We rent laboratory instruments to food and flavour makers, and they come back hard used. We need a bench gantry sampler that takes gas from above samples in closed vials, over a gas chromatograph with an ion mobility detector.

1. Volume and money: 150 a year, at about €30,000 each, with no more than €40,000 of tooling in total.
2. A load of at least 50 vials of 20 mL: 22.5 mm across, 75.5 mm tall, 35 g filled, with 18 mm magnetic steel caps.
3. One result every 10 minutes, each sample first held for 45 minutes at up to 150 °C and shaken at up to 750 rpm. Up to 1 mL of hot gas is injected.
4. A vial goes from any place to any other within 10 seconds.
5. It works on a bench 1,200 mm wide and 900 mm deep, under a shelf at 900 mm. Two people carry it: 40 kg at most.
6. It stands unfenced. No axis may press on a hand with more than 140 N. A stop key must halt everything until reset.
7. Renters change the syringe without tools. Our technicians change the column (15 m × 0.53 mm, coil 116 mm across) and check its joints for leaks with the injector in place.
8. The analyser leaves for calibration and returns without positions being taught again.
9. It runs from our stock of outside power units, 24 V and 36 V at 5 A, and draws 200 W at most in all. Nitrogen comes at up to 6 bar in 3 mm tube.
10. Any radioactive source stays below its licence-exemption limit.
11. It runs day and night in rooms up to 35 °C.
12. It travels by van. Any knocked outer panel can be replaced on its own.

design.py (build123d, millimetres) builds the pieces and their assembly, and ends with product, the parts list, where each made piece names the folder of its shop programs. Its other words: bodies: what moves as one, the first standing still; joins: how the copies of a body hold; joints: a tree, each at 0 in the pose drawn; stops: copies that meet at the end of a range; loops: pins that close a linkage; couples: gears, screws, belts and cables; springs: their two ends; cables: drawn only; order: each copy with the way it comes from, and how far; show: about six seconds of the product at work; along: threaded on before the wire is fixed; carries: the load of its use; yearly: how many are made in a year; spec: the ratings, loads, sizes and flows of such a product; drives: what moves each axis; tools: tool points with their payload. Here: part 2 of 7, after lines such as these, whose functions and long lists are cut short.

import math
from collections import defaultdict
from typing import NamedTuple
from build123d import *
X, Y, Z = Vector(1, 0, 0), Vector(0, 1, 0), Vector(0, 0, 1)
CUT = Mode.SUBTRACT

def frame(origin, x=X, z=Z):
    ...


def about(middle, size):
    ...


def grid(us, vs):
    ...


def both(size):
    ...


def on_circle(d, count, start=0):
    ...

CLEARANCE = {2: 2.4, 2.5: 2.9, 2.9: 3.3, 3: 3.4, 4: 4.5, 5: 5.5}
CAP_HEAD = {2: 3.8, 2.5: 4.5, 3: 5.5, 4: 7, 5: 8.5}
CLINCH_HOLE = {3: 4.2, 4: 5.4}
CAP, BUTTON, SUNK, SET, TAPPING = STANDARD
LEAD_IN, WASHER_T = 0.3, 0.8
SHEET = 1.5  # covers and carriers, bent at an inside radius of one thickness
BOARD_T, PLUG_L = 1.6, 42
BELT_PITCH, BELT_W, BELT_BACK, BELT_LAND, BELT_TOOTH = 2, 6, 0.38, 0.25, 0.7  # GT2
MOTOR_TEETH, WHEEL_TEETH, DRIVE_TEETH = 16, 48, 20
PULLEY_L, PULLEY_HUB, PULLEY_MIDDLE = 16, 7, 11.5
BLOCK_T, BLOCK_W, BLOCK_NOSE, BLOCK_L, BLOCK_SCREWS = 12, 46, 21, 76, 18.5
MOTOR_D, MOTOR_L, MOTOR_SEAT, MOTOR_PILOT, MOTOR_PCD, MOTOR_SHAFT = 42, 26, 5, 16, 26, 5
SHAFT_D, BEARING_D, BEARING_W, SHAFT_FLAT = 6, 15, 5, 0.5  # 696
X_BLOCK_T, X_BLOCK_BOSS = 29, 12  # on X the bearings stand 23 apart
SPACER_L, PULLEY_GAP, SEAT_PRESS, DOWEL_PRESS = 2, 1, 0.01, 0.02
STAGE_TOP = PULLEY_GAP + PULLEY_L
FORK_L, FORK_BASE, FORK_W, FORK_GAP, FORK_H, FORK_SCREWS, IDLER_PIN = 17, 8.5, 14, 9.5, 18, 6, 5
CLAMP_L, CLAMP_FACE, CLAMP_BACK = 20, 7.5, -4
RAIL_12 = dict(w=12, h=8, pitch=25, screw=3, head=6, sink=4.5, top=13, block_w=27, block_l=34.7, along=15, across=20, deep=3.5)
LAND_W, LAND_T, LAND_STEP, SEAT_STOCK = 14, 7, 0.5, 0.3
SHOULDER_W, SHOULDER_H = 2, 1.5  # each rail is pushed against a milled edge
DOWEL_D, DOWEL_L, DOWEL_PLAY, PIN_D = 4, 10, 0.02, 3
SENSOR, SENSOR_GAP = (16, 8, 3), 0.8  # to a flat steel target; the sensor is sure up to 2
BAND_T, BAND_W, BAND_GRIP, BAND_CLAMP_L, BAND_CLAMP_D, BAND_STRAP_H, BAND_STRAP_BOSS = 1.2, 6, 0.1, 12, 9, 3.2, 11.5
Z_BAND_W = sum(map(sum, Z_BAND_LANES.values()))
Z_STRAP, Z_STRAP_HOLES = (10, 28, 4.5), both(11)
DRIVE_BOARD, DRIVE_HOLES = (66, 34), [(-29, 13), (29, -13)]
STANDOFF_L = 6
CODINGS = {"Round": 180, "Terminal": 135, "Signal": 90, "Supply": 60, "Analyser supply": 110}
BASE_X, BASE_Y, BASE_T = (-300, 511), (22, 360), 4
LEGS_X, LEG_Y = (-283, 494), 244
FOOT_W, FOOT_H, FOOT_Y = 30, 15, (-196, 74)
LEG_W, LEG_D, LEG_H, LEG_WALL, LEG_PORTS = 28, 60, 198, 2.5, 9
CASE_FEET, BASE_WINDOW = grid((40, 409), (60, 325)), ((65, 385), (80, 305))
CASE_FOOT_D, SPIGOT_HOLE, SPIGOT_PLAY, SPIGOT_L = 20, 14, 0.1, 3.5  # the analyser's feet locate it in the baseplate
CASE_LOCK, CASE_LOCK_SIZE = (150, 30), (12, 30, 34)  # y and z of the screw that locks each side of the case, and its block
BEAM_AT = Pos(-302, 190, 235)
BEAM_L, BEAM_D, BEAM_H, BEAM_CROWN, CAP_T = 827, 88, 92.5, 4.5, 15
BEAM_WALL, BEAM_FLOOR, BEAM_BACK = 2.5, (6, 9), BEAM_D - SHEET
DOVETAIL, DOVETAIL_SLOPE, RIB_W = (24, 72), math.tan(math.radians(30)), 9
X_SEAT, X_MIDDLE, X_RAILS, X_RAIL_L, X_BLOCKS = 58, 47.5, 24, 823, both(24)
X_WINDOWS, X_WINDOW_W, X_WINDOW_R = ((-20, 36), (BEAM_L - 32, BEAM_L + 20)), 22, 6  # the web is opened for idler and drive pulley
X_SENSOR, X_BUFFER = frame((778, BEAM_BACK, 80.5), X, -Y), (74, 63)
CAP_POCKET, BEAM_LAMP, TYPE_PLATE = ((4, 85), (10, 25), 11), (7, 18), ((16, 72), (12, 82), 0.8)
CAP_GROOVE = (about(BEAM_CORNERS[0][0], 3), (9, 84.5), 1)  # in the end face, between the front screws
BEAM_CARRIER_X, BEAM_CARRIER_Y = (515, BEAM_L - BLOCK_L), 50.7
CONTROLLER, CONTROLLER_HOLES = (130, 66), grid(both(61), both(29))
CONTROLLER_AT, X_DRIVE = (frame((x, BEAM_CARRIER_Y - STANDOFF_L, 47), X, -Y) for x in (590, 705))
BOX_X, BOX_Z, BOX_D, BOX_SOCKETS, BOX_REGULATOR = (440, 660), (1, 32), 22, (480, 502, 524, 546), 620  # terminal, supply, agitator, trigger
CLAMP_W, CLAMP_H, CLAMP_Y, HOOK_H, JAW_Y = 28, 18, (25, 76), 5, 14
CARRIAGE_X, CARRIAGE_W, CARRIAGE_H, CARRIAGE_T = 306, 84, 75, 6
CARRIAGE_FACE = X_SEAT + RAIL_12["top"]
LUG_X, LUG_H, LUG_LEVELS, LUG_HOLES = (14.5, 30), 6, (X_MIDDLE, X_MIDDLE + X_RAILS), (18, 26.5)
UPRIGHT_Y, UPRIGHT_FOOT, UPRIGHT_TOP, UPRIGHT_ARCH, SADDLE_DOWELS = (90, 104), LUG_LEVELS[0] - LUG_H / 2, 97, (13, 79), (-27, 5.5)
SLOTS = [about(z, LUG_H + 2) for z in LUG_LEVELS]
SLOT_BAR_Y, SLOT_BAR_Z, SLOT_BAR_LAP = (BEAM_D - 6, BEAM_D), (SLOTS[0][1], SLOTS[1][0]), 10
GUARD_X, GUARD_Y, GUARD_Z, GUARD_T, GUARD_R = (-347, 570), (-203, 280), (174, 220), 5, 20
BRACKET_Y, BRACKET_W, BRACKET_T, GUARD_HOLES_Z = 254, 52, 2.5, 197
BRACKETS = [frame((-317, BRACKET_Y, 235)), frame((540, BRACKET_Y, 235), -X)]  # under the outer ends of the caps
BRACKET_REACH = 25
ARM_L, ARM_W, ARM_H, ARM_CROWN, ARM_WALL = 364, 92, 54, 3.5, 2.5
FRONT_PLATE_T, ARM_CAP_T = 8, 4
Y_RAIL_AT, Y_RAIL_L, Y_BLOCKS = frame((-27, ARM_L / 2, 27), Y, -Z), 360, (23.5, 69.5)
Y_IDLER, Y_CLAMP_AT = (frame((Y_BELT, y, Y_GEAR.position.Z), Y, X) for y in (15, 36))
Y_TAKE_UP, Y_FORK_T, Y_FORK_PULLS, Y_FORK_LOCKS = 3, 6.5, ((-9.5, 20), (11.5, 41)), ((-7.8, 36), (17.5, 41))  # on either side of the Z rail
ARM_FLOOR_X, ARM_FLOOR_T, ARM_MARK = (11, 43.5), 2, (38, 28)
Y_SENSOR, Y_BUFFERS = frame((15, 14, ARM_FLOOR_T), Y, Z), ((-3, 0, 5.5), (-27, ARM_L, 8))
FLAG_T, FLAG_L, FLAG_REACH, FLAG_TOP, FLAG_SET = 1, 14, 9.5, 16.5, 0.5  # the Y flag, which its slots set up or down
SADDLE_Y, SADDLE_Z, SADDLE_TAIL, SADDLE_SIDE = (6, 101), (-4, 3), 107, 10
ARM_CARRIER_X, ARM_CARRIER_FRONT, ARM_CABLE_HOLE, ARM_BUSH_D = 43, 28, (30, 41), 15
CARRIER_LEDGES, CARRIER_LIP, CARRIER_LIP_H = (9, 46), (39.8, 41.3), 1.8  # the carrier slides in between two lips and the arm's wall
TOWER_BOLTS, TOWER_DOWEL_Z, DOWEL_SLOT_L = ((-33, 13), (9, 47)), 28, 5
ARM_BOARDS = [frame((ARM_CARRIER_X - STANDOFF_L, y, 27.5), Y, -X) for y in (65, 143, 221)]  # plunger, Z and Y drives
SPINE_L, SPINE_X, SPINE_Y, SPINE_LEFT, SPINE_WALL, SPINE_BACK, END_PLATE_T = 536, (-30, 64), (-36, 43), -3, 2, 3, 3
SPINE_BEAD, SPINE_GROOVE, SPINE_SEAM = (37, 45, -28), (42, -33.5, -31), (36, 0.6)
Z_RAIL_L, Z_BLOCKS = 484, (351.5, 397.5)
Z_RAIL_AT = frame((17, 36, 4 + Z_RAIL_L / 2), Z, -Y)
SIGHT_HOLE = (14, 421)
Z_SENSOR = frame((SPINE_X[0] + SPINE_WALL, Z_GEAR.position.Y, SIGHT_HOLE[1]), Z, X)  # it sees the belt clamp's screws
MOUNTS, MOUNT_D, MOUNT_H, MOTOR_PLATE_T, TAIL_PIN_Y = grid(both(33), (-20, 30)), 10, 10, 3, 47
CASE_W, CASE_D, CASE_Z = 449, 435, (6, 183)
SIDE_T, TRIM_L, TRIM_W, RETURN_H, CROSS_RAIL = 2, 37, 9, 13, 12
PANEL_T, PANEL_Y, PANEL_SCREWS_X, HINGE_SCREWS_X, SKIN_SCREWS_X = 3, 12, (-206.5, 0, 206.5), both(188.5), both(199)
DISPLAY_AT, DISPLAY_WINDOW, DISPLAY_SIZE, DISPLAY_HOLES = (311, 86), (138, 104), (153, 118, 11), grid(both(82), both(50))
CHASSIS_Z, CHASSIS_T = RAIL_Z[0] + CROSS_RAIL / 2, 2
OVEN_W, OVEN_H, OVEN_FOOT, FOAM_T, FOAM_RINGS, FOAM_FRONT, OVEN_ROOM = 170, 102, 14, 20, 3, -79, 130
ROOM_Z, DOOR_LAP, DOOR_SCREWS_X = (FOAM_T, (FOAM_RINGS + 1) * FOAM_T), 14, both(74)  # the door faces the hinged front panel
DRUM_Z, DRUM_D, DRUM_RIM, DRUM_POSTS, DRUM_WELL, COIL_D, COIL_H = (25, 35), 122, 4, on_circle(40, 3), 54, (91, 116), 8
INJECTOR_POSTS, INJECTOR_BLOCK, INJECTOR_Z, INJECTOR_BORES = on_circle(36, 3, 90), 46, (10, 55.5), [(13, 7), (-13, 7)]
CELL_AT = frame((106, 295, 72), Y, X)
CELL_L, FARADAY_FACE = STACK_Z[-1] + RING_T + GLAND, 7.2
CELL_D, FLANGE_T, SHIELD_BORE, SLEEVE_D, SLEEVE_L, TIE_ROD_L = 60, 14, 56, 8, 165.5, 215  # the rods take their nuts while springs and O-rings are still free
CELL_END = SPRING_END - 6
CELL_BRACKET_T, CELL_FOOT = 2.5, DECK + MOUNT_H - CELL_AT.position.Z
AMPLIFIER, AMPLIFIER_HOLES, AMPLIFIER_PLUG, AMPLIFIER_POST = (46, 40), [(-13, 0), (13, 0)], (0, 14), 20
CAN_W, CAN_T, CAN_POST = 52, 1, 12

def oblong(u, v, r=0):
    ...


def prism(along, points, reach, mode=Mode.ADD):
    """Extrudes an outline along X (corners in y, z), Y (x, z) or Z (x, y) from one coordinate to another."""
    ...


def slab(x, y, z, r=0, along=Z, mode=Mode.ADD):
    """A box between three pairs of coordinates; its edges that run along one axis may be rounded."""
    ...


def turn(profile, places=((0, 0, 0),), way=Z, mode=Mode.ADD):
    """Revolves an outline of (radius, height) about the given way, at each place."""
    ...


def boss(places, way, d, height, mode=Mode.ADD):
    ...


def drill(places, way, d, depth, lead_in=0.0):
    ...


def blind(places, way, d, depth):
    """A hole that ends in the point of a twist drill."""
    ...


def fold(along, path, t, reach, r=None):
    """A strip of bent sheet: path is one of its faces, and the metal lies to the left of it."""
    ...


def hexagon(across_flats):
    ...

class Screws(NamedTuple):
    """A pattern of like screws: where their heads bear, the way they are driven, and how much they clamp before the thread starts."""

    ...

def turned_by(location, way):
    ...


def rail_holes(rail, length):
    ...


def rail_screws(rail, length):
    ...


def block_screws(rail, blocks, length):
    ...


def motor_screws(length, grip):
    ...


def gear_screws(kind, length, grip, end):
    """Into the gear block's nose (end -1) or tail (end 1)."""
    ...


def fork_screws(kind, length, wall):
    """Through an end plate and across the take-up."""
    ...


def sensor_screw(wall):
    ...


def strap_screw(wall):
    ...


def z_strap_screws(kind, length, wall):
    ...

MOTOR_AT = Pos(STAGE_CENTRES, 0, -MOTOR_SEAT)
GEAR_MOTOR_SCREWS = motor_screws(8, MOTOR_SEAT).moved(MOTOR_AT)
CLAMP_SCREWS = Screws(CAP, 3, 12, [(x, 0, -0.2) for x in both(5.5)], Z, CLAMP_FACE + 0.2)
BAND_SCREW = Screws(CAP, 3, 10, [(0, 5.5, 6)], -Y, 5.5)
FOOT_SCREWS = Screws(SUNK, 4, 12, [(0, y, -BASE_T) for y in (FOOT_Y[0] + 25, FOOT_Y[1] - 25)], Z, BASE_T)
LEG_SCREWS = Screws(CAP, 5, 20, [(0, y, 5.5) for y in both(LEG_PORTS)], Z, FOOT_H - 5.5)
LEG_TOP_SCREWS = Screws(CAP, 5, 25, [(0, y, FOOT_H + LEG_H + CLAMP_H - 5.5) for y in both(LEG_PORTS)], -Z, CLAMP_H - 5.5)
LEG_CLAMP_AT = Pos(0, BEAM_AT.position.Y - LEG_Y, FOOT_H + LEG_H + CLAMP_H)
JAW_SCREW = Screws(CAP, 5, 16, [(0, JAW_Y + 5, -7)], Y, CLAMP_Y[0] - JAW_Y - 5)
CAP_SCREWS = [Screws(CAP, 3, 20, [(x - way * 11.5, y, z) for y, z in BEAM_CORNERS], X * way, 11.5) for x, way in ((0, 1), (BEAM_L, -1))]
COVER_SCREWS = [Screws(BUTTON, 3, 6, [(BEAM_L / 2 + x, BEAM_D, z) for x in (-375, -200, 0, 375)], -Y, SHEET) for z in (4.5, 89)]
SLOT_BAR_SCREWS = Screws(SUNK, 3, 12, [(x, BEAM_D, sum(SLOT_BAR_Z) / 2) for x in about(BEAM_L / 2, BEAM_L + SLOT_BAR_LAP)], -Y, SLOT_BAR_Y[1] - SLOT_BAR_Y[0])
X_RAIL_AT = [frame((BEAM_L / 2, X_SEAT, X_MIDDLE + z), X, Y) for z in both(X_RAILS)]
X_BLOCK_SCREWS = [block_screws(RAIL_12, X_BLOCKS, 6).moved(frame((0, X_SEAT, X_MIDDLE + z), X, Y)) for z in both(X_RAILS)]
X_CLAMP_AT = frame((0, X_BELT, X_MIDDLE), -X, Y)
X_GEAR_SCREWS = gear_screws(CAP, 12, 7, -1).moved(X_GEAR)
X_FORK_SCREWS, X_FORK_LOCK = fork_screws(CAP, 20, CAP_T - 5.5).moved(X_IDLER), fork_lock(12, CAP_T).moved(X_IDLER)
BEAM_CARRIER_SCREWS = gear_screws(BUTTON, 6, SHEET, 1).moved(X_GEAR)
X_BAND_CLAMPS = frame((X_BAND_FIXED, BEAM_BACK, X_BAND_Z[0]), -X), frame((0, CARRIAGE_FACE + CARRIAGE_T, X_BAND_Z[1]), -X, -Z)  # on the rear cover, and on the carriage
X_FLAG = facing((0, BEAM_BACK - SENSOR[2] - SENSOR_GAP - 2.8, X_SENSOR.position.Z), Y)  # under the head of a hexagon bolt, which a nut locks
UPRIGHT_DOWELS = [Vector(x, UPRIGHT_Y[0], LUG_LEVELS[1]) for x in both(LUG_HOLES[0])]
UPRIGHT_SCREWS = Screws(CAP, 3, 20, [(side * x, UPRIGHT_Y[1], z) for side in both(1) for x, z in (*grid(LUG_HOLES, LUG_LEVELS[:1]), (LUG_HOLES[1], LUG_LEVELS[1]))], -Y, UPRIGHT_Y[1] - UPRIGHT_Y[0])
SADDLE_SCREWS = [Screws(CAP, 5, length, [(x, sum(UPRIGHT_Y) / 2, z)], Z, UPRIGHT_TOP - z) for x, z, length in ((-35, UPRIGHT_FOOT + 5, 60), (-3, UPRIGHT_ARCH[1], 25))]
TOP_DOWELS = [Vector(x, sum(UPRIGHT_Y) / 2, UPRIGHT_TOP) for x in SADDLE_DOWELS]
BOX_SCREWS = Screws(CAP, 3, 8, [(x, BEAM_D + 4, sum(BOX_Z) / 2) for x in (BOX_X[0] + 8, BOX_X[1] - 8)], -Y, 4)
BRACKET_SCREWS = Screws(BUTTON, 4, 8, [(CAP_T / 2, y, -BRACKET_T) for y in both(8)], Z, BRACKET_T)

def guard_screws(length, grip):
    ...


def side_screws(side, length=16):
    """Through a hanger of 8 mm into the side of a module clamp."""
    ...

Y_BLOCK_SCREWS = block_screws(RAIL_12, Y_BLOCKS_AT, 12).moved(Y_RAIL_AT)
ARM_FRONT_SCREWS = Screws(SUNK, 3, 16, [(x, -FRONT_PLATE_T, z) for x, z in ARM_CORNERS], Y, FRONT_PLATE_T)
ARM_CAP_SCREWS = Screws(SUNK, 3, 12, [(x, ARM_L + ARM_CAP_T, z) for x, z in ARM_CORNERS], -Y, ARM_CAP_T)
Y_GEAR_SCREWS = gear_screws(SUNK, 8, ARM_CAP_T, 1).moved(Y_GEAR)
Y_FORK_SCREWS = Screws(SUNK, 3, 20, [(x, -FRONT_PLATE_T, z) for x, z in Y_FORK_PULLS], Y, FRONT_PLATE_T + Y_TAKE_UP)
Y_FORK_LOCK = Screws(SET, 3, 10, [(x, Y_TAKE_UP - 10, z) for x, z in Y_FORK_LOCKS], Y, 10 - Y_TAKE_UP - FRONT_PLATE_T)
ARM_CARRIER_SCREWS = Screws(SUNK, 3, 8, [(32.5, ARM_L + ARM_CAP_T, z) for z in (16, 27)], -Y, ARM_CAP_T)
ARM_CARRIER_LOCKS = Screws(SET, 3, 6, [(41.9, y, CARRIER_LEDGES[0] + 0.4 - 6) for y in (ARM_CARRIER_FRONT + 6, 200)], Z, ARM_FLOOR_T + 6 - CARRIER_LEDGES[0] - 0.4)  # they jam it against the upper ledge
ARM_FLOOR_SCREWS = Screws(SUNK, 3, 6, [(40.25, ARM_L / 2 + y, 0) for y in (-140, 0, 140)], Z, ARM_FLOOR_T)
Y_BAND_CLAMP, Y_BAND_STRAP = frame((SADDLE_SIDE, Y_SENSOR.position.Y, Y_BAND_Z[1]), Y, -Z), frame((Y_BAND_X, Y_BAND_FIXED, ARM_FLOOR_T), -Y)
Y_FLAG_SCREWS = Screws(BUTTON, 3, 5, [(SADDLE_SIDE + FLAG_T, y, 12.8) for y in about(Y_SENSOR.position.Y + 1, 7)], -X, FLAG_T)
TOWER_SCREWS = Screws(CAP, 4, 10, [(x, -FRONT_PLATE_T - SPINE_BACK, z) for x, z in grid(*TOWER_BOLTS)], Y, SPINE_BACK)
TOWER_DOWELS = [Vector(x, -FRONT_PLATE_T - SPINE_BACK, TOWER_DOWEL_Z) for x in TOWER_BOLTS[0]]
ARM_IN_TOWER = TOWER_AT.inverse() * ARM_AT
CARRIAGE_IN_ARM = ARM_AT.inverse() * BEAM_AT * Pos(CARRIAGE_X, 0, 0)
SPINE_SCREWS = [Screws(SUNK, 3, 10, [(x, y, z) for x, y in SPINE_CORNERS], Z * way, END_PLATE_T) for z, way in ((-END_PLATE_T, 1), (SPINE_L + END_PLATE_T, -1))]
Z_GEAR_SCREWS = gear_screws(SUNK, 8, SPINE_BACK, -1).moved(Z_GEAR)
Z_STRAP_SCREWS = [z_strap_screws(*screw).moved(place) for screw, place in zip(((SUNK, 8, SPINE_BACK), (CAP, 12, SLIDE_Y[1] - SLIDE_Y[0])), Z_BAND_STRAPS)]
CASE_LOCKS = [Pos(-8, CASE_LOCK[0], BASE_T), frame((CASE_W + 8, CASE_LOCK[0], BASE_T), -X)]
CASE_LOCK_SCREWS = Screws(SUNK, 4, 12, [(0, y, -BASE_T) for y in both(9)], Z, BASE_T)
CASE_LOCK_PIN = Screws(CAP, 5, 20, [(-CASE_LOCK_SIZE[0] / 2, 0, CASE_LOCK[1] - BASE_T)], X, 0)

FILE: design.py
def panel_screws(xs, length=8, grip=PANEL_T):
    return Screws(BUTTON, 3, length, [(x, -CROSS_RAIL / 2 - grip, 1.5) for x in xs], Y, grip)


def skin_screws(kind, t, up=1):
    return Screws(kind, 3, 6, [(x, 0, up * (CROSS_RAIL / 2 + t)) for x in SKIN_SCREWS_X], Z * -up, t)


def unit_screws(size):
    return Screws(BUTTON, 3, 6, [(x, y, -CHASSIS_T) for x, y in ((6 - size[0] / 2, 6 - size[1] / 2), (size[0] / 2 - 6, size[1] / 2 - 6))], Z, CHASSIS_T)


def socket_screws(pitch):
    return Screws(BUTTON, 3, 8, [(x, 0, PANEL_T) for x in about(0, pitch)], -Z, PANEL_T)


def on_front(x, z):
    """On the inner face of the front panel, looking out."""
    return frame((x, PANEL_Y, z), X, -Y)


def on_back(x, z):
    return frame((x, CASE_D - PANEL_Y, z), -X, Y)


HINGES_X = [(a + b) / 2 for a, b in zip(PANEL_SCREWS_X[::2], HINGE_SCREWS_X)]
HINGE_SCREWS = panel_screws((*PANEL_SCREWS_X[::2], *HINGE_SCREWS_X), 10, PANEL_T + 2)
STUD_DEPTH, STUD_H = 1.5, 4
CASE_FOOT_SCREWS = Screws(SUNK, 4, 10, [(x, y, BASE_T - SPIGOT_L) for x, y in CASE_FEET], Z, CASE_Z[0] - BASE_T + SPIGOT_L)
DISPLAY_SCREWS = Screws(BUTTON, 3, 5, [(x, y, -STUD_H - 1) for x, y in DISPLAY_HOLES], Z, 1)
USB_SCREWS = Screws(BUTTON, 3, 5, [(x, 0, -STUD_H - 1) for x in both(14)], Z, 1)
FAN_SCREWS = Screws(BUTTON, 4, 12, [(x, y, PANEL_T) for x, y in grid(both(25), both(25))], -Z, PANEL_T)
CLIP_SCREW = Screws(BUTTON, 4, 8, [(0, 0, PANEL_T + 3)], -Z, 3)
HOOD_SCREWS = Screws(BUTTON, 3, 8, [(x, y, SHEET) for x, y in grid(both(OVEN_W / 2 + 8), both(60))], -Z, SHEET)
DOOR_SCREWS = Screws(BUTTON, 3, 6, [(x, -OVEN_W / 2 - SHEET, sum(ROOM_Z) / 2) for x in DOOR_SCREWS_X], Y, SHEET)
DRUM_SCREWS = [Screws(BUTTON, 3, 8, [(x, y, -CHASSIS_T) for x, y in DRUM_POSTS], Z, CHASSIS_T), Screws(CAP, 3, 10, [(x, y, DRUM_Z[0] + 4) for x, y in DRUM_POSTS], -Z, 4)]
INJECTOR_SCREWS = Screws(BUTTON, 3, 6, [(x, y, -SHEET) for x, y in INJECTOR_POSTS], Z, SHEET)
STEM_SCREW = Screws(SET, 4, 10, [(0, 16, 30)], -Y, 0)
CELL_BRACKETS = [frame((0, 0, CELL_END), -X, -Z), Pos(0, 0, CELL_L + FLANGE_T)]
CELL_SCREWS = Screws(BUTTON, 4, 6, [(x, CELL_FOOT + CELL_BRACKET_T, 17) for x in both(22)], -Y, CELL_BRACKET_T)
CELL_MOUNTS = [Screws(BUTTON, 4, 10, CELL_SCREWS.moved(CELL_AT * place).at(CELL_BRACKET_T + MOUNT_H), -Z, 0) for place in CELL_BRACKETS]
AMPLIFIER_AT = CELL_AT * Pos(0, 0, CELL_L + FLANGE_T + AMPLIFIER_POST)
CAN_SCREWS = Screws(BUTTON, 3, 6, [(x, y, BOARD_T + CAN_POST + CAN_T) for x, y in AMPLIFIER_HOLES], -Z, CAN_T)


# ---------------------------------------------------------------- standard parts


def make_screw(kind, d, length):
    r, tip = d / 2, 0.12 * d
    if kind == CAP:
        head, top, key = [(r, 0), (CAP_HEAD[d] / 2, 0), (CAP_HEAD[d] / 2, 0.9 * d), (0.45 * CAP_HEAD[d], d)], d, 0.8 * d
    elif kind == BUTTON:
        head, top, key = [(r, 0), (0.95 * d, 0), (0.95 * d, 0.1 * d), (0.72 * d, 0.42 * d, 0.8 * d), (0.4 * d, 0.55 * d)], 0.55 * d, 0.62 * d
    elif kind == SUNK:
        head, top, key = [(r, -0.62 * d), (1.12 * d, 0)], 0, 0.62 * d
    elif kind == TAPPING:
        head, top, key = [(r, 0), (0.96 * d, 0), (0.96 * d, 0.45 * d), (0.62 * d, 0.8 * d)], 0.8 * d, 0.6 * d
    else:
        head, top, key = [(r, 0)], 0, 0.5 * d
    with BuildPart() as screw:
        turn([(0, -length), (r - tip, -length), (r, tip - length), *head, (0, top)])
        prism(Z, hexagon(key), (top - 0.45 * d, top), CUT)
    return screw.part


def make_ring(outer, bore, height):
    with BuildPart() as ring:
        turn(oblong((bore / 2, outer / 2), (0, height)))
    return ring.part


def make_disc(d, height):
    with BuildPart() as disc:
        boss([(0, 0, 0)], Z, d, height)
    return disc.part


def make_dowel(d, length):
    with BuildPart() as dowel:
        turn([(0, 0), (0.4 * d, 0), (d / 2, 0.1 * d), (d / 2, length - 0.1 * d), (0.4 * d, length), (0, length)])
    return dowel.part


def make_nut(d, across_flats, height):
    with BuildPart() as nut:
        prism(Z, hexagon(across_flats), (0, height))
        drill([(0, 0, 0)], Z, d, height)
    return nut.part


def make_hexagon_bolt(d, length, across_flats, head):
    with BuildPart() as bolt:
        prism(Z, hexagon(across_flats), (0, head))
        boss([(0, 0, 0)], -Z, d, length)
    return bolt.part


def make_clinch_nut(d, outer, height):
    with BuildPart() as nut:
        turn([(d / 2, -0.9), (CLINCH_HOLE[d] / 2, -0.9), (CLINCH_HOLE[d] / 2, 0), (outer / 2, 0), (outer / 2, height), (d / 2, height)])
    return nut.part


def make_rubber_foot(d, height):
    with BuildPart() as foot:
        turn([(0, -height), (0.42 * d, -height), (d / 2, 0), (0, 0)])
    return foot.part


def make_threaded_rod(d, length):
    with BuildPart() as rod:
        boss([(0, 0, 0)], -Z, d, length)
    return rod.part


def make_o_ring(bore, cord):
    with BuildPart() as ring:
        Torus((bore + cord) / 2, cord / 2)
    return ring.part


def make_led():
    with BuildPart() as led:
        turn([(0, 0), (1.9, 0), (1.9, 1), (1.5, 1), (1.5, 5.16, 1.45), (0, 5.16)])
        boss([(-1.25, 0, 0), (1.25, 0, 0)], -Z, 0.5, 4)
    return led.part


def coding_keys(coding, width, mode):
    for angle in (90, 90 + CODINGS[coding]):
        add(Solid.make_box(1.4, width, 6).moved(Rot(0, 0, angle) * Pos(3.2 - 0.1 * (mode == CUT), -width / 2, 3)), mode=mode)


def make_round_socket(coding):
    """A locking M12 panel socket: flange on z = 0, thread behind it."""
    with BuildPart() as socket:
        turn([(0, -12), (6, -12), (6, 0), (8, 0), (8, 2), (6, 2), (6, 9), (4.2, 9), (4.2, 3), (0, 3)])
        coding_keys(coding, 1.4, Mode.ADD)
    return socket.part


def make_round_plug(coding):
    with BuildPart() as plug:
        turn([(6, 3), (7.5, 3), (7.5, 15), (6, 16), (6, 30), (3.5, PLUG_L), (0, PLUG_L), (0, 3.2), (4.1, 3.2), (4.1, 9), (6, 9)])
        coding_keys(coding, 1.6, CUT)
    return plug.part


def make_board(size, holes):
    with BuildPart() as board:
        slab(about(0, size[0]), about(0, size[1]), (0, BOARD_T), 2)
        drill([(x, y, 0) for x, y in holes], Z, 3.2, BOARD_T)
    return board.part


# ---------------------------------------------------------------- gear units and guides


def pitch_radius(teeth):
    return teeth * BELT_PITCH / (2 * math.pi)


def make_gear_block(long=False):
    """The long one serves X, whose pulley stands beyond the wheel: its boss holds the second bearing well back."""
    with BuildPart() as block:
        slab((-BLOCK_NOSE, BLOCK_L - BLOCK_NOSE), about(0, BLOCK_W), (-BLOCK_T, 0), 1)
        if long:
            slab((-BLOCK_NOSE, X_BLOCK_BOSS), both(X_BLOCK_BOSS), (-X_BLOCK_T, -BLOCK_T), 1)
            drill([(0, 0, -X_BLOCK_T)], Z, BEARING_D - SEAT_PRESS, BEARING_W, LEAD_IN)
        drill([(0, 0, 0)], -Z, BEARING_D - SEAT_PRESS, (1 if long else 2) * BEARING_W + 1, LEAD_IN)
        drill([(0, 0, 0)], -Z, BEARING_D - 2, X_BLOCK_T)
        drill([MOTOR_AT.position], -Z, MOTOR_D + 1, X_BLOCK_T)
        drill([MOTOR_AT.position], Z, MOTOR_PILOT + 0.5, MOTOR_SEAT)
        GEAR_MOTOR_SCREWS.clear()
        for end in both(1):
            gear_screws(SUNK, 8, 3, end).tap()
    return block.part


def make_output_shaft():
    r, low = SHAFT_D / 2, -BLOCK_T - PULLEY_GAP - PULLEY_L
    with BuildPart() as shaft:
        turn([(0, low), (r - 0.4, low), (r, low + 0.4), (r, STAGE_TOP - 0.4), (r - 0.4, STAGE_TOP), (0, STAGE_TOP)])
        for flat in ((low, low + PULLEY_L - 0.5), (STAGE_TOP - PULLEY_HUB, STAGE_TOP)):
            slab(both(r), (r - SHAFT_FLAT, r), flat, mode=CUT)
    return shaft.part


def make_x_output_shaft():
    r, low, high = SHAFT_D / 2, -X_BLOCK_T - SPACER_L, STAGE_TOP + PULLEY_L
    with BuildPart() as shaft:
        turn([(0, low), (r + 0.7, low), (r + 1, low + 0.3), (r + 1, low + SPACER_L), (r, low + SPACER_L), (r, high - 0.4), (r - 0.4, high), (0, high)])
        slab(both(r), (r - SHAFT_FLAT, r), (STAGE_TOP - PULLEY_HUB, high), mode=CUT)
    return shaft.part


def make_bearing_ring(outer, bore, inner):
    ball_gap = bore + 0.32 * (outer - bore)
    return make_ring(ball_gap, bore, BEARING_W) if inner else make_ring(outer, ball_gap + 0.2, BEARING_W)


def pulley_teeth(teeth, reach):
    r, step = pitch_radius(teeth) - BELT_LAND, 360 / teeth
    flanks = ((-0.33, r), (-0.2, r - 0.75), (0.2, r - 0.75), (0.33, r))
    prism(Z, [on_circle(2 * radius, 1, step * (k + part))[0] for k in range(teeth) for part, radius in flanks], reach)


def make_pulley(teeth, bore, hub, flange):
    with BuildPart() as pulley:
        pulley_teeth(teeth, (PULLEY_HUB, PULLEY_L))
        boss([(0, 0, PULLEY_HUB), (0, 0, PULLEY_L - 1)], Z, flange, 1)
        boss([(0, 0, 0)], Z, hub, PULLEY_HUB)
        drill([(0, 0, 0)], Z, bore, PULLEY_L)
        drill([(0, 0, PULLEY_HUB / 2)], Y, 3, hub)
    return pulley.part


def make_idler():
    with BuildPart() as idler:
        pulley_teeth(DRIVE_TEETH, both(4.25))
        boss([(0, 0, -4.25), (0, 0, 3.5)], Z, 16, 0.75)
        drill([(0, 0, -5)], Z, 7.2, 10)
    return idler.part


def make_belt(first, second, centres):
    """An endless toothed belt round two pulleys of so many teeth, the first at the origin and the second on the x axis."""
    r1, r2 = pitch_radius(first), pitch_radius(second)
    lean = math.asin((r1 - r2) / centres)
    run, wrap2, wrap1 = centres * math.cos(lean), r2 * (math.pi - 2 * lean), r1 * (math.pi + 2 * lean)
    loop = 2 * run + wrap1 + wrap2

    def point(s, h):
        if s < run:
            return (r1 + h) * math.sin(lean) + s * math.cos(lean), (r1 + h) * math.cos(lean) - s * math.sin(lean)
        if s < run + wrap2:
            a = math.pi / 2 - lean - (s - run) / r2
            return centres + (r2 + h) * math.cos(a), (r2 + h) * math.sin(a)
        if s < loop - wrap1:
            x, y = point(loop - wrap1 - s - 1e-9, h)
            return x, -y
        a = lean - math.pi / 2 - (s - loop + wrap1) / r1
        return (r1 + h) * math.cos(a), (r1 + h) * math.sin(a)

    teeth = round(loop / BELT_PITCH)
    flanks = ((0.2, -BELT_LAND), (0.5, -BELT_LAND - BELT_TOOTH), (0.8, -BELT_LAND))
    inside = Wire.make_polygon([point((k + part) * loop / teeth, h) for k in range(teeth) for part, h in flanks])
    a, b, c, d = (point(s, BELT_BACK) for s in (0, run, run + wrap2, loop - wrap1))
    back = Wire([Edge.make_line(a, b), Edge.make_three_point_arc(b, (centres + r2 + BELT_BACK, 0), c), Edge.make_line(c, d), Edge.make_three_point_arc(d, (-r1 - BELT_BACK, 0), a)])
    with BuildPart() as belt:
        extrude(Face(back, [inside]).moved(Pos(0, 0, -BELT_W / 2)), amount=BELT_W, dir=Z, clean=False)
    return belt.part


def make_idler_fork():
    """It serves X and Z; its screws are turned from outside, at the left cap and under the tower's foot."""
    with BuildPart() as fork:
        prism(Z, [(-FORK_L, -FORK_H / 2), (6, -FORK_H / 2, 5), (6, FORK_H / 2, 5), (-FORK_L, FORK_H / 2)], about(0, FORK_W))
        slab((FORK_BASE - FORK_L, 12), both(FORK_H), about(0, FORK_GAP), mode=CUT)
        drill([(0, 0, FORK_W / 2)], -Z, IDLER_PIN - DOWEL_PRESS, FORK_W)
        fork_screws(SUNK, 8, 3).tap(FORK_BASE)
    return fork.part


def make_y_idler_fork():
    """Drawn where it sits in the arm. Its screws are turned through holes in the spine, with the tower's cover off."""
    middle, face = Y_IDLER.position, Y_TAKE_UP + Y_FORK_T
    left, right, level = middle.X - FORK_W / 2 - 0.4, middle.X + FORK_W / 2, about(middle.Z, 9)
    with BuildPart() as fork:
        prism(Y, [(-12.5, 16.5, 1), (right, 16.5, 1), (right, 38, 2), (21, 38, 1), (21, 45, 1), (right, 45, 1), (left, 39, 1), (left, 24.5, 2), (-12.5, 22.5, 1)], (Y_TAKE_UP, face))
        slab((left, right), (face, middle.Y + 5), level)
        slab(about(middle.X, FORK_GAP), (middle.Y - 8.5, middle.Y + 5), (0, ARM_H), mode=CUT)
        drill([(left, middle.Y, middle.Z)], X, IDLER_PIN - DOWEL_PRESS, right - left)
        Y_FORK_SCREWS.tap(Y_FORK_T)
    return fork.part


def make_belt_clamp():
    """Both ends of the belt are pushed sideways into the toothed slot."""
    run = -pitch_radius(DRIVE_TEETH)
    land = run + BELT_LAND + 0.05
    teeth = [(x + part, land + rise) for x in range(CLAMP_L // 2 - BELT_PITCH, -CLAMP_L // 2 - 1, -BELT_PITCH) for part, rise in ((1.6, 0), (1.3, BELT_TOOTH), (0.7, BELT_TOOTH), (0.4, 0))]
    with BuildPart() as clamp:
        slab(about(0, CLAMP_L), (-10, 4.5), (CLAMP_BACK, CLAMP_FACE), 1)
        prism(Z, [(-CLAMP_L, run - 0.6), (CLAMP_L, run - 0.6), (CLAMP_L, land), *teeth, (-CLAMP_L, land)], (CLAMP_BACK, BELT_W / 2 + 0.2), CUT)
        CLAMP_SCREWS.clear(sunk=-CLAMP_BACK)
    return clamp.part


def make_motor():
    """Flat brushless motor with encoder: its face on z = 0, the case behind it."""
    r = MOTOR_D / 2
    with BuildPart() as motor:
        turn([(0, -MOTOR_L), (r - 1, -MOTOR_L), (r, 1 - MOTOR_L), (r, -19), (r - 0.5, -19), (r - 0.5, -18), (r, -18), (r, 0), (MOTOR_PILOT / 2, 0), (MOTOR_PILOT / 2, 1.5), (0, 1.5)])
        drill([(0, 0, 1.5)], -Z, MOTOR_SHAFT + 0.1, 20)
        drill(motor_screws(8, 0).places, -Z, 3, 5)
    return motor.part


def make_motor_shaft(length, flat):
    with BuildPart() as shaft:
        turn([(0, -18), (MOTOR_SHAFT / 2, -18), (MOTOR_SHAFT / 2, length - 0.5), (MOTOR_SHAFT / 2 - 0.5, length), (0, length)])
        slab(both(3), (MOTOR_SHAFT / 2 - SHAFT_FLAT, 3), (length - flat, length), mode=CUT)
    return shaft.part


def rail_section(rail, play=0.0):
    w, h = rail["w"] / 2 + play, rail["h"]
    side = [(w, 0), (w, 0.45 * h), (w - h / 8, 0.58 * h), (w - h / 8, 0.68 * h), (w, 0.8 * h), (w, h + play)]
    return side + [(-y, z) for y, z in side[::-1]]


def make_rail(rail, length):
    with BuildPart() as bar:
        prism(X, rail_section(rail), about(0, length))
        with Locations([(x, 0, rail["h"]) for x in rail_holes(rail, length)]):
            CounterBoreHole(rail["screw"] / 2 + 0.25, rail["head"] / 2, rail["sink"], rail["h"])
    return bar.part


def make_guide_block(rail):
    low = rail["top"] * 0.22
    with BuildPart() as block:
        slab(about(0, 0.62 * rail["block_l"]), about(0, rail["block_w"]), (low, rail["top"]))
        slab(about(0, rail["block_l"]), about(0, rail["block_w"] - 0.6), (low, rail["top"] - 0.5))  # end caps and seals
        prism(X, rail_section(rail, 0.1), both(rail["block_l"]), CUT)
        block_screws(rail, [0], 6).tap(rail["deep"])
    return block.part


def make_home_sensor():
    """It looks up; a flat steel target passes over it."""
    with BuildPart() as sensor:
        slab(about(0, SENSOR[0]), about(0, SENSOR[1]), (0, SENSOR[2]), 1)
        sensor_screw(0).tap(SENSOR[2])
    return sensor.part


def make_home_flag():
    """Drawn where it sits on the saddle; it covers the Y sensor's face."""
    low = Y_SENSOR.position.Z + SENSOR[2] + SENSOR_GAP
    with BuildPart() as flag:
        fold(Y, [(SADDLE_SIDE, FLAG_TOP), (SADDLE_SIDE, low), (SADDLE_SIDE + FLAG_REACH, low)], FLAG_T, about(Y_SENSOR.position.Y + 1, FLAG_L))
        for _, y, z in Y_FLAG_SCREWS.places:
            slab((SADDLE_SIDE, SADDLE_SIDE + FLAG_T), about(y, CLEARANCE[3]), about(z, CLEARANCE[3] + 2 * FLAG_SET), 1.6, X, CUT)
    return flag.part


def make_band_clamp():
    """The flat cable is pushed sideways into the slit, whose ribs bite its jacket; the wall that it is screwed to shuts the slit."""
    slit = BAND_CLAMP_D - 1.2
    with BuildPart() as clamp:
        slab(about(0, BAND_CLAMP_L), (0, BAND_CLAMP_D), (-2.2, 10), 1, Y)
        slab(both(BAND_CLAMP_L), (0, slit), about(0, BAND_T + BAND_GRIP), mode=CUT)
        for x, side in ((-3.5, 1), (0, -1), (3.5, 1)):
            slab(about(x, 1.5), (0, slit), sorted((side * (BAND_T / 2 - BAND_GRIP), side * BAND_T)))
        BAND_SCREW.clear(sunk=BAND_CLAMP_D - BAND_SCREW.grip)
    return clamp.part


def make_band_strap():
    """Its screw draws the nose down on the flat cable."""
    with BuildPart() as strap:
        slab(about(0, BAND_CLAMP_L), (-BAND_W / 2, 14), (0, BAND_STRAP_H), 1)
        slab(both(BAND_CLAMP_L), about(0, BAND_W + 0.4), (0, BAND_T - BAND_GRIP), mode=CUT)
        boss(strap_screw(0).places, Z, 7, BAND_STRAP_BOSS)
        drill(strap_screw(0).places, Z, 2.3, BAND_STRAP_BOSS)
    return strap.part


def make_z_band_strap():
    """A screw at each end draws it down on the wide flat cable."""
    length, width, t = Z_STRAP
    with BuildPart() as strap:
        slab(about(0, length), about(0, width), (0, t), 1)
        slab(both(length), about(0, Z_BAND_W + 0.4), (0, BAND_T - BAND_GRIP), mode=CUT)
        z_strap_screws(CAP, 0, 0).tap(t)
    return strap.part


def make_drive_board():
    return make_board(DRIVE_BOARD, DRIVE_HOLES)


# ---------------------------------------------------------------- stand, beam and guard


def make_baseplate():
    with BuildPart() as plate:
        slab(BASE_X, BASE_Y, (0, BASE_T), 3)
        pivot, rear_left, guide, rear_right = CASE_FEET
        drill([(*pivot, 0)], Z, SPIGOT_HOLE, BASE_T)  # reamed; beside the injector, it holds that within 0.1
        slab(about(guide[0], SPIGOT_HOLE + 4), about(guide[1], SPIGOT_HOLE + 0.2), (0, BASE_T), SPIGOT_HOLE / 2, mode=CUT)
        drill([(*rear_left, 0), (*rear_right, 0)], Z, SPIGOT_HOLE + 2, BASE_T)
        slab(*BASE_WINDOW, (0, BASE_T), 15, mode=CUT)  # room for the air under the analyser's vents
        for x in LEGS_X:
            FOOT_SCREWS.moved(Pos(x, LEG_Y, BASE_T)).clear()
        for place in CASE_LOCKS:
            CASE_LOCK_SCREWS.moved(place).clear()
    return plate.part


def make_foot():
    with BuildPart() as foot:
        slab(about(0, FOOT_W), FOOT_Y, (0, FOOT_H), 1, Y)
        FOOT_SCREWS.tap()
        LEG_SCREWS.clear(sunk=5.5)
    return foot.part


def make_case_lock():
    """Its screw reaches through a hole in the case's side, and so keeps the spigots in the baseplate."""
    w, d, h = CASE_LOCK_SIZE
    with BuildPart() as lock:
        slab(about(0, w), about(0, d), (0, h), 1)
        CASE_LOCK_SCREWS.tap()
        CASE_LOCK_PIN.tap(w)
    return lock.part


def leg_section():
    x, y, web = LEG_W / 2 - LEG_WALL, LEG_D / 2 - LEG_WALL, 1.5
    port = lambda at, way: [(x, at + way * web, 1), (5, at + way * web, 1), (4, at + way * 4.5, 3), (-4, at + way * 4.5, 3), (-5, at + way * web, 1), (-x, at + way * web, 1)]
    ends = [[*port(side * LEG_PORTS, side), (-x, side * y, 1), (x, side * y, 1)] for side in both(1)]
    return oblong(about(0, LEG_W), about(0, LEG_D), 1.5), [*ends, port(LEG_PORTS, -1) + port(-LEG_PORTS, 1)[::-1]]


def extrusion(along, section, reach):
    prism(along, section[0], reach)
    for void in section[1]:
        prism(along, void, reach, CUT)


def make_leg():
    with BuildPart() as leg:
        extrusion(Z, leg_section(), (FOOT_H, FOOT_H + LEG_H))
        LEG_SCREWS.tap()
        LEG_TOP_SCREWS.tap()
    return leg.part

def clamp_section():
    (front, back), root = CLAMP_Y, DOVETAIL[1]
    return [(front, -CLAMP_H, 0.5), (back, -CLAMP_H, 1), (back, HOOK_H, 0.5), (root - HOOK_H * DOVETAIL_SLOPE, HOOK_H, 0.5), (root, 0), (front, 0, 0.5)], []


def jaw_section():
    """The heel bears on the clamp, so that the screw draws the hook onto the dovetail."""
    root, heel = DOVETAIL[0], CLAMP_Y[0]
    return [(JAW_Y, -CLAMP_H, 1), (heel, -CLAMP_H, 0.5), (heel, -14), (root, -13), (root, 0), (root + HOOK_H * DOVETAIL_SLOPE, HOOK_H, 0.5), (JAW_Y, HOOK_H, 1)], []


def make_leg_clamp():
    with BuildPart() as clamp:
        extrusion(X, clamp_section(), about(0, CLAMP_W))
        JAW_SCREW.tap()
        LEG_TOP_SCREWS.moved(LEG_CLAMP_AT.inverse()).clear(sunk=5.5)
    return clamp.part


def make_module_clamp():
    with BuildPart() as clamp:
        extrusion(X, clamp_section(), about(0, CLAMP_W))
        JAW_SCREW.tap()
        for side in both(1):
            side_screws(side).tap()
    return clamp.part


def make_clamp_jaw():
    with BuildPart() as jaw:
        extrusion(X, jaw_section(), about(0, CLAMP_W))
        JAW_SCREW.clear(sunk=5)
    return jaw.part


def rail_seat(face, seat, up, stock):
    """Corners (height, across) of a raised rail seat that begins with its shoulder; stock is left where it is milled."""
    back, edge, top, seat = -RAIL_12["w"] / 2 - SHOULDER_W, stock - RAIL_12["w"] / 2, seat + up * SHOULDER_H, seat + up * stock
    return [(face, back), (top, back), (top, edge), (seat, edge), (seat, LAND_W / 2), (face, LAND_W / 2)]


def beam_section(stock=0.0):
    """A closed front chamber for boards and motor, an open one behind the web for the rails."""
    (under, floor), (front, back), web, wall = BEAM_FLOOR, DOVETAIL, X_SEAT - LAND_STEP, BEAM_WALL
    roof = lambda y: BEAM_H - wall + BEAM_CROWN * (1 - abs(2 * y / BEAM_D - 1))
    lands = lambda face, top: [(y, X_MIDDLE + rail + z) for rail in both(X_RAILS) for y, z in ((face, -LAND_W / 2), (top, -LAND_W / 2), (top, LAND_W / 2), (face, LAND_W / 2))]
    seats = [(y, X_MIDDLE + rail + z) for rail in both(X_RAILS) for y, z in rail_seat(web, X_SEAT, 1, stock)]
    lean, boss_z = under * DOVETAIL_SLOPE, 85.5
    outer = [(0, 0, 1), (0, BEAM_H, 4), (BEAM_D / 2, BEAM_H + BEAM_CROWN, 300), (BEAM_BACK, roof(BEAM_BACK) + wall), (BEAM_BACK, boss_z), (79, boss_z, 1), (79, roof(79), 1),
             (web, roof(web), 1), *seats[::-1], (web, floor, 1), (BEAM_BACK, floor), (BEAM_BACK, 0), (79, 0, 0.5), (79, under, 0.5),
             (back - lean, under), (back, 0), (back - RIB_W, 0, 0.5), (back - RIB_W, under, 1), (front + RIB_W, under, 1), (front + RIB_W, 0, 0.5), (front, 0), (front + lean, under), (9.5, under, 1), (9.5, 0, 0.5)]
    chamber = [(wall, floor, 1), (web - 3, floor, 1), *lands(web - 3, X_SEAT - LAND_T), (web - 3, roof(web - 3) - 0.2, 1), (BEAM_D / 2, roof(BEAM_D / 2) - 0.6, 90), (9.5, roof(9.5), 1), (9.5, boss_z, 1), (wall, boss_z, 1)]
    return outer, [chamber]


def make_x_beam():
    with BuildPart() as beam:
        extrusion(X, beam_section(), (0, BEAM_L))
        for x in X_WINDOWS:
            slab(x, (X_SEAT - LAND_T, X_SEAT), about(X_MIDDLE, X_WINDOW_W), X_WINDOW_R, Y, CUT)
        for place in X_RAIL_AT:
            rail_screws(RAIL_12, X_RAIL_L).moved(place).tap(LAND_T)
        for screws in CAP_SCREWS:
            screws.tap()
        for screws in COVER_SCREWS:
            screws.tap(7.5)
    return beam.part


def end_cap(side):
    """What both caps share; side is -1 on the left and 1 on the right, and the cap is drawn where it sits on the beam."""
    end = BEAM_L * (side > 0)
    prism(X, [(0, 0, 1), (0, BEAM_H, 4), (BEAM_D / 2, BEAM_H + BEAM_CROWN, 300), (BEAM_D, BEAM_H, 4), (BEAM_D, 0, 1)], sorted((end, end + side * CAP_T)))
    slab(sorted((end, end + side * CAP_POCKET[2])), *CAP_POCKET[:2], 3.5, X, CUT)  # cable way round the web
    slab(about(end, 2 * SLOT_BAR_LAP + 1), (SLOT_BAR_Y[0], BEAM_D + 9), (SLOT_BAR_Z[0] - 3.5, SLOT_BAR_Z[1] + 3.5), 3.5, X, CUT)  # seat of the slot bar
    SLOT_BAR_SCREWS.tap()
    slab(about(end + side * CAP_T, 2 * CAP_GROOVE[2]), *CAP_GROOVE[:2], 1.4, X, CUT)
    CAP_SCREWS[side > 0].clear(sunk=CAP_T - 11.5)
    BRACKET_SCREWS.moved(BEAM_AT.inverse() * BRACKETS[side > 0]).tap()


def make_left_cap():
    with BuildPart() as cap:
        end_cap(-1)
        X_FORK_SCREWS.clear(sunk=5.5)
        X_FORK_LOCK.tap(CAP_T)
    return cap.part


def make_right_cap():
    with BuildPart() as cap:
        end_cap(1)
        slab((BEAM_L + CAP_T - TYPE_PLATE[2], BEAM_L + CAP_T), *TYPE_PLATE[:2], 3.5, X, CUT)
        X_GEAR_SCREWS.clear(sunk=8)
        drill([(BEAM_L + BEAM_LAMP[0], 0, BEAM_LAMP[1])], Y, 3.1, 6)
    return cap.part


def make_type_plate():
    (y0, y1), (z0, z1), t = TYPE_PLATE
    with BuildPart() as plate:
        slab((0, t), (y0 + 0.2, y1 - 0.2), (z0 + 0.2, z1 - 0.2), 3.5, X)
    return plate.part


def make_rear_cover():
    """It comes straight off under the upright, and lays the belt's clamp and the flat cable open"""
    with BuildPart() as cover:
        slab((0, BEAM_L), (BEAM_BACK, BEAM_D), (0, SLOTS[0][0]), 1, Y)
        slab((BOX_X[0] + 30, BOX_X[1] - 22), (BEAM_BACK, BEAM_D), (9.2, 27), 4, Y, CUT)
        COVER_SCREWS[0].clear()
        BOX_SCREWS.clinch(SHEET)
        BAND_SCREW.moved(X_BAND_CLAMPS[0]).clinch(SHEET)
    return cover.part


def make_upper_cover():
    """It slides out lengthwise from behind the upright"""
    with BuildPart() as cover:
        slab((0, BEAM_L), (BEAM_BACK, BEAM_D), (SLOTS[1][1], BEAM_H), 1, Y)
        COVER_SCREWS[1].clear()
        sensor_screw(SHEET).moved(X_SENSOR).clear()
    return cover.part


def make_slot_bar():
    with BuildPart() as bar:
        slab((-SLOT_BAR_LAP, BEAM_L + SLOT_BAR_LAP), SLOT_BAR_Y, SLOT_BAR_Z)
        SLOT_BAR_SCREWS.clear()
    return bar.part


def make_socket_box():
    back, middle = BEAM_D + BOX_D, sum(BOX_Z) / 2
    with BuildPart() as box:
        slab(BOX_X, (BEAM_D, back), BOX_Z, 4, Y)
        slab((BOX_X[0] + 14, BOX_X[1] - 14), (BEAM_D, back - 3), (BOX_Z[0] + 2.5, BOX_Z[1] - 2.5), 3, Y, CUT)
        drill([(x, back, middle) for x in (*BOX_SOCKETS, BOX_REGULATOR)], -Y, 12.4, 3)
        BOX_SCREWS.clear(sunk=BOX_D)
    return box.part


def make_purge_regulator():
    with BuildPart() as regulator:
        turn([(0, -12), (6, -12), (6, 0), (12, 0), (12, 24), (9, 26), (9, 38), (0, 38)])
        boss([(0, 0, 12)], X, 8, 22)  # inlet for 3 mm tube
    return regulator.part


def standoff_holes(place, holes):
    drill([(place * Pos(x, y, -STANDOFF_L)).position for x, y in holes], turned_by(place, Z), CLINCH_HOLE[3], STANDOFF_L)


def make_beam_carrier():
    """It hangs on the tail of the X gear block, so that motor and lamp are plugged in before all of it slides into the beam"""
    start, end = BEAM_CARRIER_X
    with BuildPart() as carrier:
        fold(Z, [(end, 24), (end, BEAM_CARRIER_Y), (start, BEAM_CARRIER_Y)], SHEET, about(X_MIDDLE, BLOCK_W))
        slab((start, end - 10), (BEAM_CARRIER_Y - SHEET, BEAM_CARRIER_Y), (BEAM_FLOOR[1] + 0.3, 84), 3, Y)
        BEAM_CARRIER_SCREWS.clear()
        standoff_holes(CONTROLLER_AT, CONTROLLER_HOLES)
        standoff_holes(X_DRIVE, DRIVE_HOLES)
    return carrier.part


def make_controller_board():
    return make_board(CONTROLLER, CONTROLLER_HOLES)


def make_x_carriage():
    with BuildPart() as carriage:
        slab(about(0, CARRIAGE_W), (CARRIAGE_FACE, CARRIAGE_FACE + CARRIAGE_T), about(X_MIDDLE, CARRIAGE_H), 2, Y)
        for side, z in grid(both(1), LUG_LEVELS):
            slab(sorted(side * x for x in LUG_X), (CARRIAGE_FACE, UPRIGHT_Y[0]), about(z, LUG_H), 2, Y)
        for screws in X_BLOCK_SCREWS:
            screws.clear(sunk=3)
        CLAMP_SCREWS.moved(X_CLAMP_AT).tap(CARRIAGE_T)
        BAND_SCREW.moved(X_BAND_CLAMPS[1]).tap(CARRIAGE_T)
        UPRIGHT_SCREWS.tap()
        drill(UPRIGHT_DOWELS, -Y, PIN_D - DOWEL_PRESS, DOWEL_L - 2)
        drill([(0, CARRIAGE_FACE, X_FLAG.position.Z)], Y, 4, CARRIAGE_T)  # tapped M4 for the sensor's target
    return carriage.part


def make_upright():
    """Two dowels in its face and two in its top set the arm square to the beam."""
    half, crown = UPRIGHT_ARCH
    with BuildPart() as upright:
        slab(about(0, CARRIAGE_W), UPRIGHT_Y, (UPRIGHT_FOOT, UPRIGHT_TOP), 2, Y)
        slab(both(half), UPRIGHT_Y, (0, crown), 5.5, Y, CUT)  # the flat cable's way
        UPRIGHT_SCREWS.clear()
        SADDLE_SCREWS[0].clear(sunk=5)
        SADDLE_SCREWS[1].clear()
        drill(UPRIGHT_DOWELS, Y, PIN_D + DOWEL_PLAY, UPRIGHT_Y[1] - UPRIGHT_Y[0])
        drill(TOP_DOWELS, -Z, DOWEL_D - DOWEL_PRESS, DOWEL_L - 3)
    return upright.part


def make_guard_bracket():
    low = GUARD_Z[0] - BEAM_AT.position.Z
    with BuildPart() as bracket:
        fold(Y, [(CAP_T, 0), (-BRACKET_REACH, 0), (-BRACKET_REACH, low)], BRACKET_T, about(0, BRACKET_W))
        fillet(bracket.edges().filter_by(Axis.X).group_by(Axis.Z)[0], 5)
        BRACKET_SCREWS.clear()
        guard_screws(12, 0).clinch(BRACKET_T)
    return bracket.part


def make_guard():
    (left, right), (front, back) = GUARD_X, GUARD_Y
    with BuildPart() as guard:
        fold(Z, [(left, back), (left, front), (right, front), (right, back)], GUARD_T, GUARD_Z, GUARD_R)
        for place in BRACKETS:
            drill(guard_screws(12, GUARD_T).moved(place).places, turned_by(place, X), 5.5, GUARD_T)
    return guard.part


# ---------------------------------------------------------------- Y arm


def arm_crown():
    return [(-ARM_W / 2, 0, 1), (-ARM_W / 2, ARM_H, 4), (0, ARM_H + ARM_CROWN, 250), (ARM_W / 2, ARM_H, 4), (ARM_W / 2, 0, 2)]


def arm_section(stock=0.0):
    """Open below for the saddle and the screwed floor; the closed cell over the rail takes the twist."""
    side, seat, (left, right) = ARM_W / 2 - ARM_WALL, Y_RAIL_AT.position.Z, about(Y_RAIL_AT.position.X, LAND_W)
    roof = lambda x: ARM_H - ARM_WALL + ARM_CROWN * (1 - abs(2 * x / ARM_W))
    face, rebate, cell = seat + LAND_STEP, ARM_FLOOR_X[1] + 0.2, -10
    land = [(Y_RAIL_AT.position.X + x, z) for z, x in rail_seat(face, seat, -1, stock)]
    ledge = lambda z, up: [(37, z, 1), (CARRIER_LIP[0], z, 0.5), *((x, z + up * CARRIER_LIP_H, 0.5) for x in CARRIER_LIP), (CARRIER_LIP[1], z), (side, z, 0.5)]
    outer = [*arm_crown(), (rebate, 0), (rebate, ARM_FLOOR_T), (37, ARM_FLOOR_T, 0.5), *ledge(CARRIER_LEDGES[0], 1), *ledge(CARRIER_LEDGES[1], -1)[::-1], (37, roof(37), 1), (0, roof(0) - 0.8, 80), (cell, roof(cell) - 0.4, 1),
             (cell, face, 1), *land[::-1], (-side, face, 1), (-side, 0, 0.5)]
    void = [(-side, face + ARM_WALL, 1), (left, face + ARM_WALL, 1), (left, seat + LAND_T + 0.5, 1), (cell - ARM_WALL, seat + LAND_T + 0.5, 1), (cell - ARM_WALL, roof(cell - ARM_WALL) - 0.3, 1), (-37, roof(37), 1), (-37, 46, 1), (-side, 46, 1)]
    return outer, [void]


def make_y_arm():
    with BuildPart() as arm:
        extrusion(Y, arm_section(), (0, ARM_L))
        rail_screws(RAIL_12, Y_RAIL_L).moved(Y_RAIL_AT).tap(LAND_T + 0.5)
        ARM_FRONT_SCREWS.tap()
        ARM_CAP_SCREWS.tap()
        for screws in (ARM_FLOOR_SCREWS, ARM_CARRIER_LOCKS):
            screws.tap(CARRIER_LEDGES[0] + CARRIER_LIP_H - ARM_FLOOR_T)
        blind([(*ARM_MARK, ARM_H + ARM_CROWN)], -Z, 4, ARM_CROWN + 0.5)  # teaching mark
    return arm.part


def make_arm_floor():
    """With it off, the plugs of the arm's boards and the belt clamp lie open"""
    with BuildPart() as floor:
        slab(ARM_FLOOR_X, (0.3, ARM_L - 0.3), (0, ARM_FLOOR_T), 1)
        for screws in (ARM_FLOOR_SCREWS, sensor_screw(ARM_FLOOR_T).moved(Y_SENSOR), strap_screw(ARM_FLOOR_T).moved(Y_BAND_STRAP)):
            screws.clear()
    return floor.part


def make_arm_front_plate():
    with BuildPart() as plate:
        prism(Y, arm_crown(), (-FRONT_PLATE_T, 0))
        ARM_FRONT_SCREWS.clear()
        Y_FORK_SCREWS.clear()
        Y_FORK_LOCK.tap(FRONT_PLATE_T)
        TOWER_SCREWS.tap(FRONT_PLATE_T)
        drill(TOWER_DOWELS, Y, DOWEL_D - DOWEL_PRESS, SPINE_BACK + FRONT_PLATE_T)
        drill([(ARM_CABLE_HOLE[0], 0, ARM_CABLE_HOLE[1])], -Y, ARM_BUSH_D, FRONT_PLATE_T)
    return plate.part


def make_arm_cap():
    with BuildPart() as cap:
        prism(Y, arm_crown(), (ARM_L, ARM_L + ARM_CAP_T))
        for screws in (ARM_CAP_SCREWS, Y_GEAR_SCREWS, ARM_CARRIER_SCREWS):
            screws.clear()
    return cap.part


def make_saddle():
    riser, lug = about(Y_RAIL_AT.position.X, RAIL_12["block_w"]), Y_CLAMP_AT.position
    wall = SADDLE_SIDE - lug.X - CLAMP_FACE
    with BuildPart() as saddle:
        slab((riser[0], SADDLE_SIDE), SADDLE_Y, SADDLE_Z, 2)
        slab(riser, (SADDLE_Y[0], SADDLE_TAIL), (SADDLE_Z[0], Y_RAIL_AT.position.Z - RAIL_12["top"]), 2)
        fillet([e for e in saddle.edges().filter_by(Axis.Z) if abs(e.center().X - riser[1]) + abs(e.center().Y - SADDLE_Y[1]) < 0.1], 3.5)
        slab((lug.X + CLAMP_FACE, SADDLE_SIDE), (SADDLE_Y[0] + 2, lug.Y + CLAMP_L / 2), (SADDLE_Z[1], lug.Z + 4.5))
        Y_BLOCK_SCREWS.clear(sunk=10)
        CLAMP_SCREWS.moved(Y_CLAMP_AT).tap(wall)
        BAND_SCREW.moved(Y_BAND_CLAMP).tap(wall)
        Y_FLAG_SCREWS.tap(wall)
        SADDLE_SCREWS[0].moved(CARRIAGE_IN_ARM).tap()
        SADDLE_SCREWS[1].moved(CARRIAGE_IN_ARM).tap(SADDLE_Z[1] - SADDLE_Z[0])
        drill([(CARRIAGE_IN_ARM * Pos(p)).position for p in TOP_DOWELS], Z, DOWEL_D + DOWEL_PLAY, 4.5)
    return saddle.part


def make_arm_carrier():
    with BuildPart() as carrier:
        fold(Z, [(ARM_CARRIER_X, ARM_CARRIER_FRONT + 10), (ARM_CARRIER_X, ARM_L), (27, ARM_L)], SHEET, (11.5, 33))
        slab((ARM_CARRIER_X - SHEET, ARM_CARRIER_X), (ARM_CARRIER_FRONT, ARM_L - 10), (CARRIER_LEDGES[0] + 0.4, CARRIER_LEDGES[1]), 3, X)
        ARM_CARRIER_SCREWS.clinch(SHEET)
        for place in ARM_BOARDS:
            standoff_holes(place, DRIVE_HOLES)
    return carrier.part


# ---------------------------------------------------------------- Z tower


def spine_section(stock=0.0):
    """Back wall with the rail seat, a short left wall, and on the right the housing of the cable loop with the cover's groove."""
    (left, right), (front, back), wall = SPINE_X, SPINE_Y, SPINE_WALL
    (bead, bead_end, bead_back), (groove, near, far), inside = SPINE_BEAD, SPINE_GROOVE, back - SPINE_BACK
    land = [(Z_RAIL_AT.position.X - x, y) for y, x in rail_seat(inside, Z_RAIL_AT.position.Y, -1, stock)]
    line, deep = SPINE_SEAM
    seam = [(right, line + deep), (right - deep, line, 0.5), (right, line - deep)]
    return [(left, SPINE_LEFT, 0.9), (left, back, 1), (right, back, 2), *seam, (right, front, 3), (bead, front, 1), (bead, near, 0.5), (groove, near, 0.5), (groove, far, 0.5), (bead, far, 0.5), (bead, bead_back, 1),
            (bead_end, bead_back, 1), (bead_end, front + wall, 1), (right - 8, front + wall, 1), (right - 8, front + 8, 2), (right - wall, front + 8, 1), (right - wall, back - 8, 1), (right - 8, back - 8, 2), (right - 8, inside, 1),
            *land, (left + 8, inside, 0.5), (left + 8, back - 8, 2), (left + wall, back - 8, 1), (left + wall, SPINE_LEFT, 0.9)], []


def make_spine():
    with BuildPart() as spine:
        extrusion(Z, spine_section(), (0, SPINE_L))
        rail_screws(RAIL_12, Z_RAIL_L).moved(Z_RAIL_AT).tap(LAND_T)
        TOWER_SCREWS.moved(ARM_IN_TOWER).clear()
        Z_GEAR_SCREWS.clear()
        drill([(ARM_IN_TOWER * Pos(x, -FRONT_PLATE_T, z)).position for x, z in Y_FORK_PULLS + Y_FORK_LOCKS], -Y, CLEARANCE[3], SPINE_BACK + SHOULDER_W)  # for the key that tensions the Y belt
        slot, pivot = ((ARM_IN_TOWER * Pos(p)).position for p in TOWER_DOWELS)
        fit = DOWEL_D + DOWEL_PLAY
        drill([pivot], Y, fit, SPINE_BACK)  # the dowel beside the rail places the tower
        slab(about(slot.X, DOWEL_SLOT_L), (slot.Y, SPINE_Y[1]), about(slot.Z, fit), fit / 2, Y, CUT)  # the other sets it upright, in a slot that takes up the scatter of their distance
        sensor_screw(SPINE_WALL).moved(Z_SENSOR).clear()
        Z_STRAP_SCREWS[0].clear()
        drill([(SPINE_X[1], *SIGHT_HOLE)], -X, 4.2, SPINE_WALL)  # the home sensor's lamp is seen through it
        drill([(ARM_IN_TOWER * Pos(ARM_CABLE_HOLE[0], -FRONT_PLATE_T, ARM_CABLE_HOLE[1])).position], -Y, ARM_BUSH_D + 0.5, SPINE_BACK)
        for screws in SPINE_SCREWS:
            screws.tap()
    return spine.part
